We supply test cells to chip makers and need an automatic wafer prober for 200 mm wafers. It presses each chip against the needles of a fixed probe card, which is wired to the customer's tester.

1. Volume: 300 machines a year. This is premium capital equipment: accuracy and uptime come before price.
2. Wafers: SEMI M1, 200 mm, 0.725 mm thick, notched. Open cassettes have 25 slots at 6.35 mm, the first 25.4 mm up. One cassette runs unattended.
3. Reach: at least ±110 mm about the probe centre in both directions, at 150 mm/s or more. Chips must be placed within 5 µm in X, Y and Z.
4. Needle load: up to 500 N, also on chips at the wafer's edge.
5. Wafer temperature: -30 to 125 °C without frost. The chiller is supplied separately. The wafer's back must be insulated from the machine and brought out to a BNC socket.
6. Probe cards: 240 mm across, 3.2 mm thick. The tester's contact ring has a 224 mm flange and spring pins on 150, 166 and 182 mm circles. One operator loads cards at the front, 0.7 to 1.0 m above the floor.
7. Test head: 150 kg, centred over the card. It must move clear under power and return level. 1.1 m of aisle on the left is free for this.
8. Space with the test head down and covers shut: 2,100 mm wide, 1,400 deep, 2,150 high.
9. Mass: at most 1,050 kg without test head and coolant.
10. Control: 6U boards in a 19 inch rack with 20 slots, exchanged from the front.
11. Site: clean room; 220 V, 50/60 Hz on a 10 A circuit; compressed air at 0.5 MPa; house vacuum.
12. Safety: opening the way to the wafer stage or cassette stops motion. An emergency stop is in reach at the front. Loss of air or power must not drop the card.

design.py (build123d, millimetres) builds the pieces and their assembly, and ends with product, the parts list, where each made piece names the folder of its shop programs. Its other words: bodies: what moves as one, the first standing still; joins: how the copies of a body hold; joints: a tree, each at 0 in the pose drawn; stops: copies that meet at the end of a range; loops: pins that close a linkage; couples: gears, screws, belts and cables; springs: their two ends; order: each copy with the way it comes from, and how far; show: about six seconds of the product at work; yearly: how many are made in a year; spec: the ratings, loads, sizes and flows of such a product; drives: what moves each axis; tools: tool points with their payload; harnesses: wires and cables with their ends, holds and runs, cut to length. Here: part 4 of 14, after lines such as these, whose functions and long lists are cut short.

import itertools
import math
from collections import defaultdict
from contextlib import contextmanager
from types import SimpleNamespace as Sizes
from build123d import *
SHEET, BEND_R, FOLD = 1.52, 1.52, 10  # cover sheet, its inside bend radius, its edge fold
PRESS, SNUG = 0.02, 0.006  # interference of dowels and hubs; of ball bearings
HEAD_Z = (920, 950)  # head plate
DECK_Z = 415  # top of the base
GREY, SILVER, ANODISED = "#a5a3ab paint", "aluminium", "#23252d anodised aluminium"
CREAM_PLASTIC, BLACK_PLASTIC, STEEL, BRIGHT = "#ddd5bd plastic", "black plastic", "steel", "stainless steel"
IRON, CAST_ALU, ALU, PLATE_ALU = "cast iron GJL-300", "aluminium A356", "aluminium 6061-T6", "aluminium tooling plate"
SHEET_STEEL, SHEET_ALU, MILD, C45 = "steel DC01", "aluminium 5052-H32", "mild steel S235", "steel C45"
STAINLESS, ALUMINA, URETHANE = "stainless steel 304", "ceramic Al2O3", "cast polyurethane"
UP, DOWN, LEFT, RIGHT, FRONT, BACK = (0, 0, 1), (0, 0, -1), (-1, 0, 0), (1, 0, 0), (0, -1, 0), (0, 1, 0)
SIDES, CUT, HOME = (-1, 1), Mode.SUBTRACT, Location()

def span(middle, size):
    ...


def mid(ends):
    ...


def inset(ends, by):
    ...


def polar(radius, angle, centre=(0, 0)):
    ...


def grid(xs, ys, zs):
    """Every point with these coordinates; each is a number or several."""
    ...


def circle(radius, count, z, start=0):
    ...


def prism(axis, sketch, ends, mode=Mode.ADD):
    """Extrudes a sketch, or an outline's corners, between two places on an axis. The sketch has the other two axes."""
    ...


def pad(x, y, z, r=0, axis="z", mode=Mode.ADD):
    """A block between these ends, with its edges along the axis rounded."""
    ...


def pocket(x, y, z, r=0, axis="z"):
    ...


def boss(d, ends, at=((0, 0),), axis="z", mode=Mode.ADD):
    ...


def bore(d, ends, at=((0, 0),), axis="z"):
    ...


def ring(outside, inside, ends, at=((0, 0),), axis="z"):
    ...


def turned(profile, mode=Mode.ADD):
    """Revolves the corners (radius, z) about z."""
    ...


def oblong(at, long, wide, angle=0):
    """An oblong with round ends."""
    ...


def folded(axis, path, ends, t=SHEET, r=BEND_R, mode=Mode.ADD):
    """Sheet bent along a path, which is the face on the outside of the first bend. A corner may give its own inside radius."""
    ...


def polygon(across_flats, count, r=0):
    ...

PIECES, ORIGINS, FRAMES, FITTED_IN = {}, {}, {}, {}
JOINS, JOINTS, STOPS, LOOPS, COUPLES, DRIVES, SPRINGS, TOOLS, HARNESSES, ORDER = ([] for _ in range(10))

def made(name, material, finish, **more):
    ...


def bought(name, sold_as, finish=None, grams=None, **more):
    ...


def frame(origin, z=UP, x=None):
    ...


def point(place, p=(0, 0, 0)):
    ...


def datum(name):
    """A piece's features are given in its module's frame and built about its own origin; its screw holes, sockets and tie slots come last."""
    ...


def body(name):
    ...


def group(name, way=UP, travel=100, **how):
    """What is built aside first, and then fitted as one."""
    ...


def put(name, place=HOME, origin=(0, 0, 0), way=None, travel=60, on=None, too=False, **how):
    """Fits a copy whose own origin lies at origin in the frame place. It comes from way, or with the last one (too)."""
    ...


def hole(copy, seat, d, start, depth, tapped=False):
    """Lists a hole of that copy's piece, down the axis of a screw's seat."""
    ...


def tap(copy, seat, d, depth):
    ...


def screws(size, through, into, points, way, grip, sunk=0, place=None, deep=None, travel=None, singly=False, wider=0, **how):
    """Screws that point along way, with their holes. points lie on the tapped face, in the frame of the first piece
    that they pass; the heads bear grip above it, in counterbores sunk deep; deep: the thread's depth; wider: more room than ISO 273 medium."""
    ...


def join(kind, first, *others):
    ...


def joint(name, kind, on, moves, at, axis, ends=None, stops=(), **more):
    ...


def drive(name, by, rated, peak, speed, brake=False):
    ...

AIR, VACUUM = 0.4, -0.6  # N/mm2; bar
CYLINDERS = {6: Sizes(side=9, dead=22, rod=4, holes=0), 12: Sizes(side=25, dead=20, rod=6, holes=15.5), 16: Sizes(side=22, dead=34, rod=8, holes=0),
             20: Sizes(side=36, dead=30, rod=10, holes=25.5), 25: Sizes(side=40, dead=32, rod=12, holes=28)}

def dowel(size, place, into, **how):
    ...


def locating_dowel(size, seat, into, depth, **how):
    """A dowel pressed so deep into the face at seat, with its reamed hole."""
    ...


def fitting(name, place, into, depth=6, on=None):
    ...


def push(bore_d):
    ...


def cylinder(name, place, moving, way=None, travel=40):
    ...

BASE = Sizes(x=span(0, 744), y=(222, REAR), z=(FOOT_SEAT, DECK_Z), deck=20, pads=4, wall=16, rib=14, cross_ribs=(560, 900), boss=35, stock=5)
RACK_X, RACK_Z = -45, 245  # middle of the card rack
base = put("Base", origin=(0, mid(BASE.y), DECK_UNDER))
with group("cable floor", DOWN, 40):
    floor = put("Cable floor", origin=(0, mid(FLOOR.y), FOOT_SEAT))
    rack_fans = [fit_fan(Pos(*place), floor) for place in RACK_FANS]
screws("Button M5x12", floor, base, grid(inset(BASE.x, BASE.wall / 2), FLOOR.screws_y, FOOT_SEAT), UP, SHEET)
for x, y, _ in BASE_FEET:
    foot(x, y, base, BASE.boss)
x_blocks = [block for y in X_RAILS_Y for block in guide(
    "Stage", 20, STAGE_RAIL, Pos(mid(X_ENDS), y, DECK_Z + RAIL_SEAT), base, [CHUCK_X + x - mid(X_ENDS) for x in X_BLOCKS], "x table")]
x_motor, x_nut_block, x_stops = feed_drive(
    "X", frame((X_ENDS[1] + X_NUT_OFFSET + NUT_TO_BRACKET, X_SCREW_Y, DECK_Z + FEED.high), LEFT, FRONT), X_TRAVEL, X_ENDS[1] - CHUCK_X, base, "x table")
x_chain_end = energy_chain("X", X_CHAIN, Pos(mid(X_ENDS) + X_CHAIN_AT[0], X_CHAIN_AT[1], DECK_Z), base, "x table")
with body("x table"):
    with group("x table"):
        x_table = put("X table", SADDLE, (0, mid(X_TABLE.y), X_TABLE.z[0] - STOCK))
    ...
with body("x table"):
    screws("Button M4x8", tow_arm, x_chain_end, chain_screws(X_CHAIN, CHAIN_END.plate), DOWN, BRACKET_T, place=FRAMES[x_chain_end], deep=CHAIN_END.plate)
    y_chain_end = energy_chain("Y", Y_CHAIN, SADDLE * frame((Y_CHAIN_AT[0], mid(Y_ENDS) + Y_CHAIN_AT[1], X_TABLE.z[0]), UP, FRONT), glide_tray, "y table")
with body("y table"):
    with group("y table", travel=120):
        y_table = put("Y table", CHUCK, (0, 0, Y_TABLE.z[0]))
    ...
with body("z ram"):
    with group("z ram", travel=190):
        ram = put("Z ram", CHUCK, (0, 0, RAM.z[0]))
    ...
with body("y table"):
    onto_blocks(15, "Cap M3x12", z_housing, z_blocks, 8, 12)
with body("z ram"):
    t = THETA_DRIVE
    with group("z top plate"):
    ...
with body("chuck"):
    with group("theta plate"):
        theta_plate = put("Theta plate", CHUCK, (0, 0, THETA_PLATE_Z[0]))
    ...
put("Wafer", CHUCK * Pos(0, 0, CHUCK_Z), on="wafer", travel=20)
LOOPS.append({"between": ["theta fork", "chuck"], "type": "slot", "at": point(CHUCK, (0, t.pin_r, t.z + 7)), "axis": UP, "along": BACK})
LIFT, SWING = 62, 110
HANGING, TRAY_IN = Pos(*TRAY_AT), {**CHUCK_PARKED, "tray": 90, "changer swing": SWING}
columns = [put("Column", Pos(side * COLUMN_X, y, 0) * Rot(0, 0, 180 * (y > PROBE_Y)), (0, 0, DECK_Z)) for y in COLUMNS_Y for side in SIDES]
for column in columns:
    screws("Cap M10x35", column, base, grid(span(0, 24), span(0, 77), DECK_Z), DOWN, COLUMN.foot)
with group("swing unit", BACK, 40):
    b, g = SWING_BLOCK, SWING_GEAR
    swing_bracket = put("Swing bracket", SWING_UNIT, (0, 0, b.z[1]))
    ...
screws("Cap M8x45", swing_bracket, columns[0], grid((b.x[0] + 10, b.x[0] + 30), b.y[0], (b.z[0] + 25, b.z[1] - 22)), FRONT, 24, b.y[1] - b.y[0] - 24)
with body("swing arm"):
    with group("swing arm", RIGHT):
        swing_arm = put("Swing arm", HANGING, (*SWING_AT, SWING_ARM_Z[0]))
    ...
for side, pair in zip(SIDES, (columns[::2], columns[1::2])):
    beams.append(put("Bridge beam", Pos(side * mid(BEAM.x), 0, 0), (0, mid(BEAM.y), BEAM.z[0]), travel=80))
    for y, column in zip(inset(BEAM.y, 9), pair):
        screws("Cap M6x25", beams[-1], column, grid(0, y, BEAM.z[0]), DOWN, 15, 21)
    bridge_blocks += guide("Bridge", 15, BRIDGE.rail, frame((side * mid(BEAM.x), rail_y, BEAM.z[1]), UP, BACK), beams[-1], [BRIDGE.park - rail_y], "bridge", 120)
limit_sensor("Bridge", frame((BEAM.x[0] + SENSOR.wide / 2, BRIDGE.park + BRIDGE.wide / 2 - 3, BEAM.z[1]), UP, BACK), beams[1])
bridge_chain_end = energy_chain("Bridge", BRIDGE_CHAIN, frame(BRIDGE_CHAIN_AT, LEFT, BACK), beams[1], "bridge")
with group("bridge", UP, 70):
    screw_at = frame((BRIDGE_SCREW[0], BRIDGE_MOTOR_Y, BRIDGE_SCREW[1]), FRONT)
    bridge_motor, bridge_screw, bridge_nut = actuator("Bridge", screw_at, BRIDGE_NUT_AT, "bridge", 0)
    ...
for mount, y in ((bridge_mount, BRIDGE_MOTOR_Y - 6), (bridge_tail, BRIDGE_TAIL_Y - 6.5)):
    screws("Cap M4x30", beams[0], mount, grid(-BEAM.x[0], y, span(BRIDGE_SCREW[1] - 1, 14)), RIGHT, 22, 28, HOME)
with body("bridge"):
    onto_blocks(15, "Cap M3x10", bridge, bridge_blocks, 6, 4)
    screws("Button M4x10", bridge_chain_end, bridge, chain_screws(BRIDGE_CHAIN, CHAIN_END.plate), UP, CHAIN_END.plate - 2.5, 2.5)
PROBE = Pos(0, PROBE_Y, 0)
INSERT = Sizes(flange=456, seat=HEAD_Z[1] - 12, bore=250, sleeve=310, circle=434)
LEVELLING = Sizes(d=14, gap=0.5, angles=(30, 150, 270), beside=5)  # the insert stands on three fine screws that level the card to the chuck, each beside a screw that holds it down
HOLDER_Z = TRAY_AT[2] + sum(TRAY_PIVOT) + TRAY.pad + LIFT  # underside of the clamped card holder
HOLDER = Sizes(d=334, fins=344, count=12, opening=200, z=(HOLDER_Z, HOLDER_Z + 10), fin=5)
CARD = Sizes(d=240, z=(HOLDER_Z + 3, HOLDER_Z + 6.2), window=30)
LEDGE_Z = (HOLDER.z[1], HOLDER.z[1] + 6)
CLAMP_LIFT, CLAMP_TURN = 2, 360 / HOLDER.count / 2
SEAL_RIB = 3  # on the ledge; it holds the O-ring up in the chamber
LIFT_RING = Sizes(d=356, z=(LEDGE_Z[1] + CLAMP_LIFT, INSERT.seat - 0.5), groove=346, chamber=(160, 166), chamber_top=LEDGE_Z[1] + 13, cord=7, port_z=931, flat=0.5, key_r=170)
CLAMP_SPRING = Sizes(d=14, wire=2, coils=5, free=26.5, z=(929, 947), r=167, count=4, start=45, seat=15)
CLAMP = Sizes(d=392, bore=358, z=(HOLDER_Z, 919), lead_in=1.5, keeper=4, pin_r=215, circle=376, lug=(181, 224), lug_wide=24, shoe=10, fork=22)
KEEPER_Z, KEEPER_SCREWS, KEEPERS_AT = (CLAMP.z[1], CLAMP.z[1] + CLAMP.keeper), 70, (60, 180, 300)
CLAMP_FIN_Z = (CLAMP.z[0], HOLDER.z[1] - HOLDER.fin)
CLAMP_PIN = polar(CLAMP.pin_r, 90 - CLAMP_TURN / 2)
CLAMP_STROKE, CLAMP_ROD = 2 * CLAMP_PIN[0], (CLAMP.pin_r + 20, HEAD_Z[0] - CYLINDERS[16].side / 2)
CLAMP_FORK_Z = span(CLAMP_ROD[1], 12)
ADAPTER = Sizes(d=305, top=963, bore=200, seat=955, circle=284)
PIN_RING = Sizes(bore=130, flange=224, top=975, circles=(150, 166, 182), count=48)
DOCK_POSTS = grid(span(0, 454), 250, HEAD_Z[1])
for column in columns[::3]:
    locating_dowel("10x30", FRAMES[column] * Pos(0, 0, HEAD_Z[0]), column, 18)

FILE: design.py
with group("head", UP, 80):
    head_plate = put("Head plate", PROBE, (0, 0, HEAD_Z[1]))
    for column in columns[::3]:
        hole(head_plate, FRAMES[column] * frame((0, 0, HEAD_Z[0]), DOWN), 10 + PRESS, 0, 14)
    insert = put("Insert ring", PROBE, (0, 0, HEAD_Z[1]))
    seat_z = INSERT.seat - LEVELLING.gap
    for angle in LEVELLING.angles:
        at = PROBE * Pos(*polar(INSERT.circle / 2, angle + LEVELLING.beside))
        tap(insert, at * Pos(0, 0, HEAD_Z[1]), LEVELLING.d, HEAD_Z[1] - INSERT.seat)
        put("Levelling screw", at * Pos(0, 0, seat_z), travel=20)
    screws("Cap M6x20", insert, head_plate, [(*polar(INSERT.circle / 2, angle), seat_z) for angle in LEVELLING.angles], DOWN, 6, 6.5)
    for place in grid(span(0, 680), (-150, 450), HEAD_Z[1]):  # for eye bolts
        tap(head_plate, PROBE * Pos(*place), 12, HEAD_Z[1] - HEAD_Z[0])
    with group("clamp ring", DOWN, 60):
        lift_ring = put("Lift ring", PROBE, (0, 0, LIFT_RING.z[0]), on="lift ring")
        with body("lift ring"):
            clamp_nipple = fitting("Air nipple", PROBE * frame((LIFT_RING.flat - LIFT_RING.d / 2, 0, LIFT_RING.port_z), LEFT), lift_ring)
            locating_dowel("5x16", PROBE * Pos(LIFT_RING.key_r, 0, LIFT_RING.z[1]), lift_ring, 8)  # keeps the ring from turning
            hole(insert, PROBE * frame((LIFT_RING.key_r, 0, INSERT.seat), DOWN), 5.2, 0, 9)
            for x, y, low in circle(CLAMP_SPRING.r, CLAMP_SPRING.count, CLAMP_SPRING.z[0], CLAMP_SPRING.start):
                hole(lift_ring, PROBE * Pos(x, y, LIFT_RING.z[1]), CLAMP_SPRING.seat, 0, LIFT_RING.z[1] - low)
                hole(insert, PROBE * frame((x, y, INSERT.seat), DOWN), CLAMP_SPRING.seat, 0, CLAMP_SPRING.z[1] - INSERT.seat)
                SPRINGS.append({"copy": put("Clamp spring", PROBE * Pos(x, y, low)), "from": ["lift ring", point(PROBE, (x, y, low))], "to": ["frame", point(PROBE, (x, y, CLAMP_SPRING.z[1]))]})
        join("press", put("Clamp seal", PROBE * Pos(0, 0, LEDGE_Z[1] + SEAL_RIB + LIFT_RING.cord / 2), way=DOWN, on="lift ring"), lift_ring)
        ledge = put("Ledge ring", PROBE, (0, 0, LEDGE_Z[0]), DOWN)
        with body("clamp ring"):
            clamp_ring = put("Clamp ring", PROBE, (0, 0, CLAMP.z[0]), DOWN)
            clamp_lug = put("Clamp lug", PROBE * Rot(0, 0, -CLAMP_TURN / 2), (0, CLAMP.pin_r, CLAMP.z[0]), DOWN)
            screws("Cap M3x10", clamp_lug, clamp_ring, grid(span(0, 12), CLAMP.circle / 2 + 1, CLAMP_FIN_Z[1]), UP, 2, 3)
            dowel("5x16", PROBE * Pos(*CLAMP_PIN, CLAMP.z[0]), clamp_lug)
            for angle in KEEPERS_AT:
                keeper = put("Clamp keeper", PROBE * Rot(0, 0, angle), (0, 0, KEEPER_Z[0]), (*polar(1, angle), 0), 30)
                screws("Cap M4x12", keeper, clamp_ring, [(*polar(CLAMP.circle / 2, a), KEEPER_Z[0]) for a in span(0, KEEPER_SCREWS)], DOWN, CLAMP.keeper, deep=CLAMP.z[1] - CLAMP.z[0])
            put("Clamp shoe", PROBE * Pos(*CLAMP_PIN), (0, 0, CLAMP_FORK_Z[1]), travel=30, on="clamp shoe")
    screws("Button M5x12", ledge, insert, circle(ADAPTER.circle / 2, 6, LEDGE_Z[1]), UP, 3, 3)
    with group("clamp cylinder", BACK, 40):
        clamp_at = PROBE * frame((CLAMP_PIN[0] + CLAMP.fork / 2 + 10, *CLAMP_ROD), LEFT, FRONT)
        clamp_cylinder = cylinder("Clamp", clamp_at, "clamp rod")
        with body("clamp rod"):
            clamp_fork = put("Clamp fork", PROBE, (CLAMP_PIN[0], *CLAMP_ROD), LEFT)
            screws("Cap M4x30", clamp_fork, clamp_cylinder[1], [(0, 0, 10)], DOWN, CLAMP.fork, place=clamp_at)
    screws("Cap M3x30", clamp_cylinder[0], head_plate, grid(7.5, CYLINDERS[16].side / 2, (-7, -27 - CLAMP_STROKE)), BACK, CYLINDERS[16].side)
    for place in DOCK_POSTS:
        screws("Cap M8x45", head_plate, put("Docking post", Pos(*place)), [place], UP, 21, 9, HOME)
    adapter = put("Adapter ring", PROBE, (0, 0, HEAD_Z[1]))
    screws("Cap M5x16", adapter, insert, circle(ADAPTER.circle / 2, 3, HEAD_Z[1], 30), DOWN, 7, 6)
    pin_ring = put("Spring pin ring", PROBE, (0, 0, ADAPTER.seat), travel=80)
    screws("Cap M3x12", pin_ring, adapter, circle(PIN_RING.flange / 2 - 6, 3, ADAPTER.seat, 90), DOWN, 5, 3)
    with group("card", DOWN, 40, turn={"at": point(PROBE, (0, 0, HOLDER_Z)), "axis": UP, "angle": CLAMP_TURN}):
        holder = put("Card holder", PROBE, (0, 0, HOLDER.z[0]))
        screws("Button M3x6", put("Probe card", PROBE, (0, 0, CARD.z[0])), holder, circle(CARD.d / 2 - 9, 3, CARD.z[0], 90), DOWN, 3.2)
for column in columns:
    screws("Cap M10x35", head_plate, column, grid(span(0, 44), 0, HEAD_Z[0]), DOWN, 19, 11, FRAMES[column])
joint("clamp lift", "slide", "frame", "lift ring", point(PROBE, (0, 0, mid(LIFT_RING.z))), UP, [-CLAMP_LIFT, 0], [[lift_ring, ledge], [clamp_ring, holder]])
CLAMP_FORCE = round(AIR * math.pi * (LIFT_RING.chamber[1] ** 2 - LIFT_RING.chamber[0] ** 2), -1)
drive("clamp lift", [ledge, lift_ring], CLAMP_FORCE, CLAMP_FORCE, 5)
joint("clamp ring", "hinge", "lift ring", "clamp ring", point(PROBE, (0, 0, mid(KEEPER_Z))), UP)
joint("clamp rod", "slide", "frame", "clamp rod", point(clamp_at), LEFT, [0, CLAMP_STROKE], [clamp_cylinder] * 2, after={**TRAY_IN, "changer lift": LIFT, "clamp lift": -CLAMP_LIFT})
joint("clamp shoe", "slide", "clamp rod", "clamp shoe", point(PROBE, (*CLAMP_PIN, CLAMP_ROD[1])), BACK)
LOOPS.append({"between": ["clamp shoe", "clamp ring"], "type": "slot", "at": point(PROBE, (*CLAMP_PIN, CLAMP_ROD[1])), "axis": UP, "along": UP})
drive("clamp rod", clamp_cylinder, push(16), push(16), 60)


# ======================================================================== card rack, IEC 60297: 19 inch, 6U
RACK = Pos(RACK_X, BASE.y[0], RACK_Z)
SUBRACK = Sizes(ears=482.6, inside=426.7, high=266, deep=180, side=2.28, holes=(465, 190.5), rail=(19.05, 9.53), rear=175)
SLOT, SLOTS = 20.32, 20
FACE = Sizes(high=262, thick=2.66, screws=255.9, handles=220)  # the boards' front panels
BOARD = Sizes(high=233.35, deep=160, x=(-7.7, -6.1), screw_y=7)
BUS_PLUG = Sizes(z=span(0, 133.35), long=94, high=11, y=(BOARD.deep - 5.3, BOARD.deep + 7.5), pitch=2.54, holes=88.9)  # IEC 60603-2, type C
HOLDER_W = -2 * BOARD.x[1]
CARD_GUIDE = Sizes(y=(9, 166), z=(114.3, (FACE.screws - SUBRACK.rail[1]) / 2), groove=2, vent=(12.7, 124), screw=(193, 73.5))
SPACER = Sizes(d=7, hole=4, at=((30, -104), (30, 104), (140, 0)))  # between the port and the printer board
# Front sockets: length, and height over the board. D-sub to IEC 60807-3, the ribbon header to IEC 60603-13.
SOCKETS = {"D-sub 37": (69.5, 12.5), "D-sub 25": (53.1, 12.5), "D-sub 15": (39.3, 12.5), "D-sub 9": (31, 12.5), "Bus socket": (52, HOLDER_W),
           "IDC 50": (83, 9.4), "pluggable 3.81": (9.2, 7.3), "RJ45": (16, 13), "SMB": (28, 12)}
D_SUB_Y, LAMP = 9.52 - FACE.thick, Sizes(d=3, x=BOARD.x[1] + 2)  # the D-sub's legs
# Each front panel: its first slots, and for each slot of its width the board, sockets and lamps, by height from the middle.
UNITS = {
    "Processor": ((1,), [("Processor board", {}, range(56, 93, 9))]),
    "Port": ((2,), [("Port board", {76: "D-sub 25", 19: "D-sub 25", -60: "D-sub 37"}, ()),
                    ("Printer board", {76: "D-sub 25", 19: "D-sub 25", -31: "D-sub 15", -81: "Bus socket"}, ())]),
    "Vision": ((5,), [("Vision board", {85: "D-sub 9", 45: "D-sub 9", -21: "RJ45"}, ()),
                      (None, {15: "D-sub 15", -54: "D-sub 9", -88: "SMB"}, range(40, 75, 7))]),
    "Motor": ((8, 9, 10), [("Motor board", {}, range(-79, -6, 6))]),
    "Signal": ((12,), [("Signal board", {-40: "IDC 50"}, (79, 90))]),
    "Loader": ((14,), [("Loader board", {35: "D-sub 15", -40: "IDC 50"}, (62, 68, 74, 80, 97))]),
    "Serial": ((15,), [("Serial board", {70: "D-sub 9", 32: "pluggable 3.81"}, ())]),
    "Bus": ((17,), [("Bus board", {53: "Bus socket"}, ())]),
    "Blank": ((4, 7, 11, 13, 16, 18, 19, 20), [(None, {}, ())]),
}
# What the boards' plugs carry, in the order of their pins
AXIS_LINES = "STEP+ STEP- DIR+ DIR- ENABLE READY HOME GND"
END_LINES = {valve: f"{line}_IN {line}_OUT" for valve, line in  # the cylinders' end switches
             (("changer swing", "SWING"), ("changer lift", "LIFT"), ("clamp rod", "BAYONET"), ("spindle lift", "SPINDLE"), ("lift pins", "PINS"))}
VALVE_LINES = "+24V_IO GND V1 V2 V3 V4 V5 V6 V7 V8 V9 V10 V11 VAC1 VAC2 VAC3 VAC4 CLAMP_AIR " + " ".join(END_LINES.values())
GUARD_LINES = "STOPPED DOOR GUARDS COIL"
LOADER_LINES = {"mapping": "+24V_IO GND MAP1 MAP2", "light": "+24V_IO GND", "tower": "+24V_IO RED AMBER GREEN HORN GND", "edge": "+24V_IO GND EDGE GND"}
TRAY_LINES = [f"+24V_IO GND TRAY{k}" for k in (1, 2, 3)]
DISK_LINES = "DB0 DB1 DB2 DB3 DB4 DB5 DB6 DB7 DBP ATN BSY ACK RST MSG SEL C/D REQ I/O" + " GND" * 13 + " +5V_DISK" * 3 + " +12V_DISK" * 3
RUNNERS_X, RUNNER = span(RACK_X, 390), Sizes(wide=40, y=(172, BASE.y[0]), z=(80, RACK_Z - SUBRACK.high / 2 - 0.5))
SHELF = Sizes(x=span(RACK_X, 466), y=(100, 195), lip=15)
DUCT = Sizes(x=(234, 278), y=(30, BASE.y[0]), z=(80, 390), notch=(160, 350), peak=404, shoulder=352, keeper=102)
REGULATOR_AT, MANIFOLD_AT = (DUCT.x[1], 110, 330), (DUCT.x[1], 140, 132)
REGULATOR, REGULATOR_SOLD = Sizes(side=38, bowl=(-78, -30)), "filter regulator Rc 1/8 with gauge, 0.4 MPa"
MANIFOLD_SOLD = ("manifold of seven air and four vacuum solenoid valves 24 V 0.5 W, with four vacuum switches, five sensor sockets, "
                 "a pilot check valve and pressure switch at the card clamp's port, pilot check valves at both ports of the tray's lift, a vacuum gauge and a silencer")
MANIFOLD = Sizes(base=28, valve=24, foot=16, high=44, pitch=10.5, ports_x=(8, 20), sockets_x=(34, 46))
VALVES = ("changer swing", "changer lift", "clamp rod", "clamp lift", "spindle lift", "spindle", "load fork", "unload fork", "lift pins", "target", "chuck", "supply")  # from the front
MAGNET_AT, STRIKE_Z = (263, 312), 286


@made("Rack side", SHEET_ALU, SILVER)
def make_rack_side():
    r = SUBRACK
    with BuildPart() as p, datum("Rack side"):
        folded("z", [(r.ears / 2, -r.side), (r.inside / 2, -r.side), (r.inside / 2, r.deep)], span(0, r.high), r.side, r.side)
        pocket(span(r.inside / 2 + 12, 5), (-r.side, 0), span(0, 5))
    return p.part


@made("Rack rail", "aluminium 6063-T6", SILVER)
def make_rack_rail():
    with BuildPart() as p, datum("Rack rail"):
        pad(span(0, SUBRACK.inside), span(0, SUBRACK.rail[0]), span(0, SUBRACK.rail[1]))
    return p.part


def slot_x(number):
    return (number - (SLOTS + 1) / 2) * SLOT


GROOVES_X, GROOVE_Z = [slot_x(k + 1) + mid(BOARD.x) for k in range(SLOTS)], BOARD.high / 2 + 0.2


@made("Card guide", "acetal (POM)", BLACK_PLASTIC)
def make_card_guide():
    g = CARD_GUIDE
    with BuildPart() as p, datum("Card guide"):
        pad(span(0, SUBRACK.inside - 4), span(0, g.y[1] - g.y[0]), g.z)
        with Locations(grid(GROOVES_X, 0, 0)):
            pocket(span(0, g.groove), span(0, SUBRACK.deep), (g.z[0], GROOVE_Z))
        with Locations(grid(GROOVES_X[:-1], 0, 0)):  # the fans' air passes between the boards
            prism("z", oblong((SLOT / 2, 0), *g.vent[::-1], 90), g.z, CUT)
    return p.part


@bought("Backplane", "VMEbus backplane 6U, 20 slots, 5 V, with 24 V rail, rear headers on J2, and J2 of slots 1 to 3 bridged", "green plastic", 1300, material="FR4")
def make_backplane():
    y = SUBRACK.rear
    with BuildPart() as p, datum("Backplane"):
        pad(span(0, SLOTS * SLOT), (y, y + 3.2), span(0, FACE.high))
        with Locations(grid([slot_x(k + 1) for k in range(SLOTS)], 0, BUS_PLUG.z)):
            pad(span(0, 10), (BUS_PLUG.y[1] + 0.1, y + 12), span(0, 90))
    return p.part


def front_panel(name):
    slots, y = UNITS[name][1], (-FACE.thick, 0)
    with BuildPart() as p, datum(f"{name} panel"):
        pad((0.2 - SLOT / 2, (len(slots) - 0.5) * SLOT - 0.2), y, span(0, FACE.high))
        for z in span(0, FACE.handles) if slots[0][0] else ():
            pocket(span(0, HOLDER_W), y, span(z, 8))
        for k, (_, sockets, lamps) in enumerate(slots):
            for z, kind in sockets.items():
                long, high = SOCKETS[kind]
                pocket(span(k * SLOT + BOARD.x[1] + high / 2, high + 0.6), y, span(z, long + 0.6))
            if lamps:
                bore(LAMP.d + 0.2, y, [(k * SLOT + LAMP.x, z) for z in lamps], "y")
    return p.part


def board_front(name):
    return next((sockets, lamps) for _, slots in UNITS.values() for kind, sockets, lamps in slots if kind == name)


def eurocard(name):
    """x runs back from the front panel, y up. The holes take the rivets of plugs and sockets."""
    z = (0, BOARD.x[1] - BOARD.x[0])
    with BuildPart() as p, datum(name):
        pad((0, BOARD.deep), span(0, BOARD.high), z)
        bore(2.85, z, [(BUS_PLUG.y[0] + BUS_PLUG.pitch, y) for middle in BUS_PLUG.z for y in span(middle, BUS_PLUG.holes)])
        for y, kind in board_front(name)[0].items():
            if kind.startswith("D-sub"):
                bore(3.2, z, grid(D_SUB_Y, span(y, SOCKETS[kind][0] - 6), 0))
    return p.part


def socket_body(kind):
    (long, high), face = SOCKETS[kind], -FACE.thick
    pad((BOARD.x[1], BOARD.x[1] + high), (face, 14), span(0, long))
    if kind == "SMB":
        ring(6, 4, (face - 7, face), [(0, z) for z in (-10, 0, 10)], "y")
    elif kind == "RJ45":
        pocket(span(0, 8), (face, 10), span(0, 12))
    else:  # D shell between two jack posts
        prism("y", [(-4, 7 - long / 2, 2), (4, 8.5 - long / 2, 2), (4, long / 2 - 8.5, 2), (-4, long / 2 - 7, 2)], (face - 6, face))
        ring(5, 2.8, (face - 5, face), [(0, z) for z in span(0, long - 6)], "y")


def bought_board(name):
    """A board, or a stack of two, with its bus plugs, chips, front sockets and lamps."""
    top = BOARD.x[1]
    with BuildPart() as p, datum(f"{name} board"):
        for k, (_, sockets, lamps) in enumerate(UNITS[name][1]):
            with Locations((k * SLOT, 0)):
                pad(BOARD.x, (0, BOARD.deep), span(0, BOARD.high))
                for z in BUS_PLUG.z:
                    pad((top, top + BUS_PLUG.high), BUS_PLUG.y, span(z, BUS_PLUG.long))
                with Locations(grid(0, (60, 110), (-70, 0, 70))):
                    pad((top, top + 4), span(0, 32), span(0, 32))
                for z, kind in sockets.items():
                    with Locations((0, 0, z)):
                        socket_body(kind)
                for z in lamps:
                    pad((top, top + 4), (0, 6), span(z, 4))
                    boss(LAMP.d, (-FACE.thick - 1, 0), [(LAMP.x, z)], "y")
                if k:
                    boss(SPACER.d, (top - SLOT, top), SPACER.at, "x")
    return p.part


@made("Processor panel", SHEET_ALU, SILVER)
def make_processor_panel():
    return front_panel("Processor")


@made("Port panel", SHEET_ALU, SILVER)
def make_port_panel():
    return front_panel("Port")


@made("Vision panel", SHEET_ALU, SILVER)
def make_vision_panel():
    return front_panel("Vision")


@made("Motor panel", SHEET_ALU, SILVER)
def make_motor_panel():
    return front_panel("Motor")


@made("Signal panel", SHEET_ALU, SILVER)
def make_signal_panel():
    return front_panel("Signal")


@made("Loader panel", SHEET_ALU, SILVER)
def make_loader_panel():
    return front_panel("Loader")


@made("Serial panel", SHEET_ALU, SILVER)
def make_serial_panel():
    return front_panel("Serial")


@made("Bus panel", SHEET_ALU, SILVER)
def make_bus_panel():
    return front_panel("Bus")


@made("Blank panel", SHEET_ALU, SILVER)
def make_blank_panel():
    return front_panel("Blank")


@made("Filler panel", SHEET_ALU, SILVER)
def make_filler_panel():
    with BuildPart() as p, datum("Filler panel"):
        pad(span(0, SLOT / 2 - 0.5), (-FACE.thick, 0), span(0, FACE.high))
    return p.part


@bought("Processor board", "VMEbus processor board 6U, 5 V 25 W", "green plastic", 300, material="FR4")
def make_processor_board():
    return bought_board("Processor")


@bought("Vision board", "VMEbus image processor 6U, two slots wide, 5 V 30 W", "green plastic", 620, material="FR4")
def make_vision_board():
    return bought_board("Vision")


@made("Port board", "FR4", "green plastic")
def make_port_board():
    return eurocard("Port board")


@made("Printer board", "FR4", "green plastic")
def make_printer_board():
    return eurocard("Printer board")


@made("Motor board", "FR4", "green plastic")
def make_motor_board():
    return eurocard("Motor board")


@made("Signal board", "FR4", "green plastic")
def make_signal_board():
    return eurocard("Signal board")


@made("Loader board", "FR4", "green plastic")
def make_loader_board():
    return eurocard("Loader board")


@made("Serial board", "FR4", "green plastic")
def make_serial_board():
    return eurocard("Serial board")


@made("Bus board", "FR4", "green plastic")
def make_bus_board():
    return eurocard("Bus board")


@bought("Bus socket", "IEEE 488 24-pin board socket", "#27408f plastic", 16)
def make_bus_socket():
    face = -FACE.thick
    with BuildPart() as p:
        pad(span(0, 16), (face - 1, face), span(0, SOCKETS["Bus socket"][0] + 4), 1, "y")
        socket_body("Bus socket")
        pocket(span(0, 4), (face - 6, face), span(0, 29))
    return p.part


for kind in (kind for kind in SOCKETS if kind.startswith("D-sub")):
    bought(kind, f"{kind}-pin board socket, angled, with jack posts", "nickel", round(SOCKETS[kind][0] / 4))


def make_d_sub(kind):
    with BuildPart() as p:
        socket_body(kind)
    return p.part


@bought("Board spacer", "snap-in board spacer for holes 4, one slot high", "white plastic", 1, material="PA6")
def make_board_spacer():
    t, r = BOARD.x[1] - BOARD.x[0], SPACER.hole / 2 - 0.05
    end = [(0, -t - 2.4), (r - 0.6, -t - 2.4), (r + 0.45, -t), (r, -t), (r, 0), (SPACER.d / 2, 0)]
    with BuildPart() as p:
        turned(end + [(x, SLOT - t - z) for x, z in end[::-1]])
        for z in ((-t - 3, 0), (SLOT - t, SLOT + 3)):
            pocket(span(0, 1.4), span(0, SPACER.d), z)
    return p.part


@bought("Board handle", "4 HP front panel handle with board holder", "#c9ccd0 plastic", 7, material="PC")
def make_board_handle():
    face = -FACE.thick
    with BuildPart() as p, datum("Board handle"):
        prism("x", [(face, -4), (face, 8), (face - 10, 8), (face - 14, 13), (face - 17, 13), (face - 17, -4)], span(0, SLOT - 0.8))
        pad(span(0, HOLDER_W), (face, 12), span(0, 8))
    return p.part


@made("Rack runner", ALU, SILVER)
def make_rack_runner():
    with BuildPart() as p, datum("Rack runner"):
        pad(span(0, RUNNER.wide), RUNNER.y, RUNNER.z)
    return p.part


@made("Cable shelf", STAINLESS, BRIGHT)
def make_cable_shelf():
    z = RUNNER.z[0]
    with BuildPart() as p, datum("Cable shelf"):
        folded("x", [(SHELF.y[1], z), (SHELF.y[0], z), (SHELF.y[0], z - SHELF.lip)], SHELF.x)
    return p.part


@made("Rack shield", STAINLESS, BRIGHT)
def make_rack_shield():
    z = DECK_Z - BASE.deck
    with BuildPart() as p, datum("Rack shield"):
        folded("x", [(SHELF.y[1], z), (SHELF.y[0], z), (SHELF.y[0], z - 9)], span(RACK_X, 540))
    return p.part


@made("Cable duct", STAINLESS, BRIGHT)
def make_cable_duct():
    (left, right), (front, back) = DUCT.x, DUCT.y
    with BuildPart() as p, datum("Cable duct"):
        folded("z", [(left, front + 40), (left, front), (right, front), (right, back - SHEET), (right + 35, back - SHEET)], (DUCT.z[0], DUCT.peak))
        low, high = DUCT.shoulder, DUCT.peak
        prism("y", [(left + 10, high), (left + 26, high - 12), (right - 5, low), (right, low), (right, high)], (front, front + 6), CUT)
        prism("x", [(front + 6, low), (front + 40, DUCT.z[1]), (back, DUCT.z[1]), (back, high), (front + 6, high)], (right - 5, right + 35), CUT)
        pocket((right - 5, right), (front, front + 12), (DUCT.z[0], DUCT.keeper))  # keeper: the door lock's cam turns in behind the front wall
        pocket((right - SHEET, right), (85, 135), (175, 245), 15, "x")  # way for cables
        pocket((left, right + 35), (back - 20, back + 10), DUCT.notch, 6, "x")  # the hoses turn into the base
        pocket((right - SHEET, right), (78, 135), span(DUCT.z[1], 44), 6, "x")  # the display's cables cross
    return p.part


@bought("Air regulator", REGULATOR_SOLD, "#9db4d6 plastic", 160)
def make_air_regulator():
    axis = (REGULATOR.side / 2, 0)
    with BuildPart() as p, datum("Air regulator"):
        pad((0, REGULATOR.side), span(0, REGULATOR.side), span(0, 34), 4)
        with Locations(axis):
            turned([(0, REGULATOR.bowl[1]), (16.5, REGULATOR.bowl[1]), (16.5, 17), (12, 22), (0, 22)])
            prism("z", polygon(22, 8), (22, 38))  # knob
        boss(30, (-32, 0), [axis], "y")  # gauge
        bore(26, (-32, -30.5), [axis], "y")
    return p.part


@bought("Filter bowl", REGULATOR_SOLD, "#2a2230 plastic", 30, material="PC")
def make_filter_bowl():
    low, high = REGULATOR.bowl
    with BuildPart() as p:
        turned([(0, low - 12), (4, low - 12), (4, low), (14, low, 9), (14, high - 22), (15.5, high - 22), (15.5, high), (0, high)])  # with its drain cock
    return p.part


MANIFOLD_END_Y = span(-len(VALVES) * MANIFOLD.pitch / 2 - 16, 14)  # its end block, toward the door


def valve_y(name):
    return (VALVES.index(name) - (len(VALVES) - 1) / 2) * MANIFOLD.pitch


@bought("Valve manifold", MANIFOLD_SOLD, "#8b8e96 anodised aluminium", 730)
def make_valve_manifold():
    m, long = MANIFOLD, len(VALVES) * MANIFOLD.pitch
    with BuildPart() as p, datum("Valve manifold"):
        pad((0, m.foot), span(0, long + 18), span(0, m.high))
        pad((0, m.base), span(0, long), span(0, m.high))
        with Locations(grid(0, map(valve_y, VALVES[:-1]), 0)):
            pad((m.base, m.base + m.valve), span(0, m.pitch - 0.5), span(0, 32))
        with Locations(grid(0, map(valve_y, ("changer lift", "clamp lift", "spindle", "load fork", "unload fork", "chuck")), -m.high / 2)):  # check valves and pressure switch; vacuum switches
            pad((4, m.base), span(0, m.pitch - 0.5), (-14, 0))
        pad((m.base, m.base + m.valve), span(0, long), (14, m.high / 2))  # wiring block
        pad((0, 40), MANIFOLD_END_Y, span(0, m.high))
        boss(12, (0, 54), [(23, mid(MANIFOLD_END_Y))])
        pad(span(23, 32), inset(MANIFOLD_END_Y, -2), span(70, 32), 3, "y")  # vacuum gauge
        bore(26, span(MANIFOLD_END_Y[0] - 2, 3), [(23, 70)], "y")
        y = (MANIFOLD_END_Y[0] - 6, MANIFOLD_END_Y[0])  # slotted silencer
        prism("y", [(7, -9), (43, -9), (43, 0), (35, 0), (35, 21), (7, 21)], y)
        with Locations(grid(0, 0, (3, 13))):
            pocket((9, 33), (y[0], y[0] + 3), span(0, 4))
    return p.part


@bought("Magnet catch", "magnetic door catch 58 x 16 x 12", "#cfc6a6 plastic", 22)
def make_magnet_catch():
    with BuildPart() as p, datum("Magnet catch"):
        pad(span(0, 16), (-12, 0), span(0, 58), 1.5, "y")
    return p.part


SLOTTED, FRONT_SOCKETS = {}, {}  # the board in each slot; its sockets by slot and height
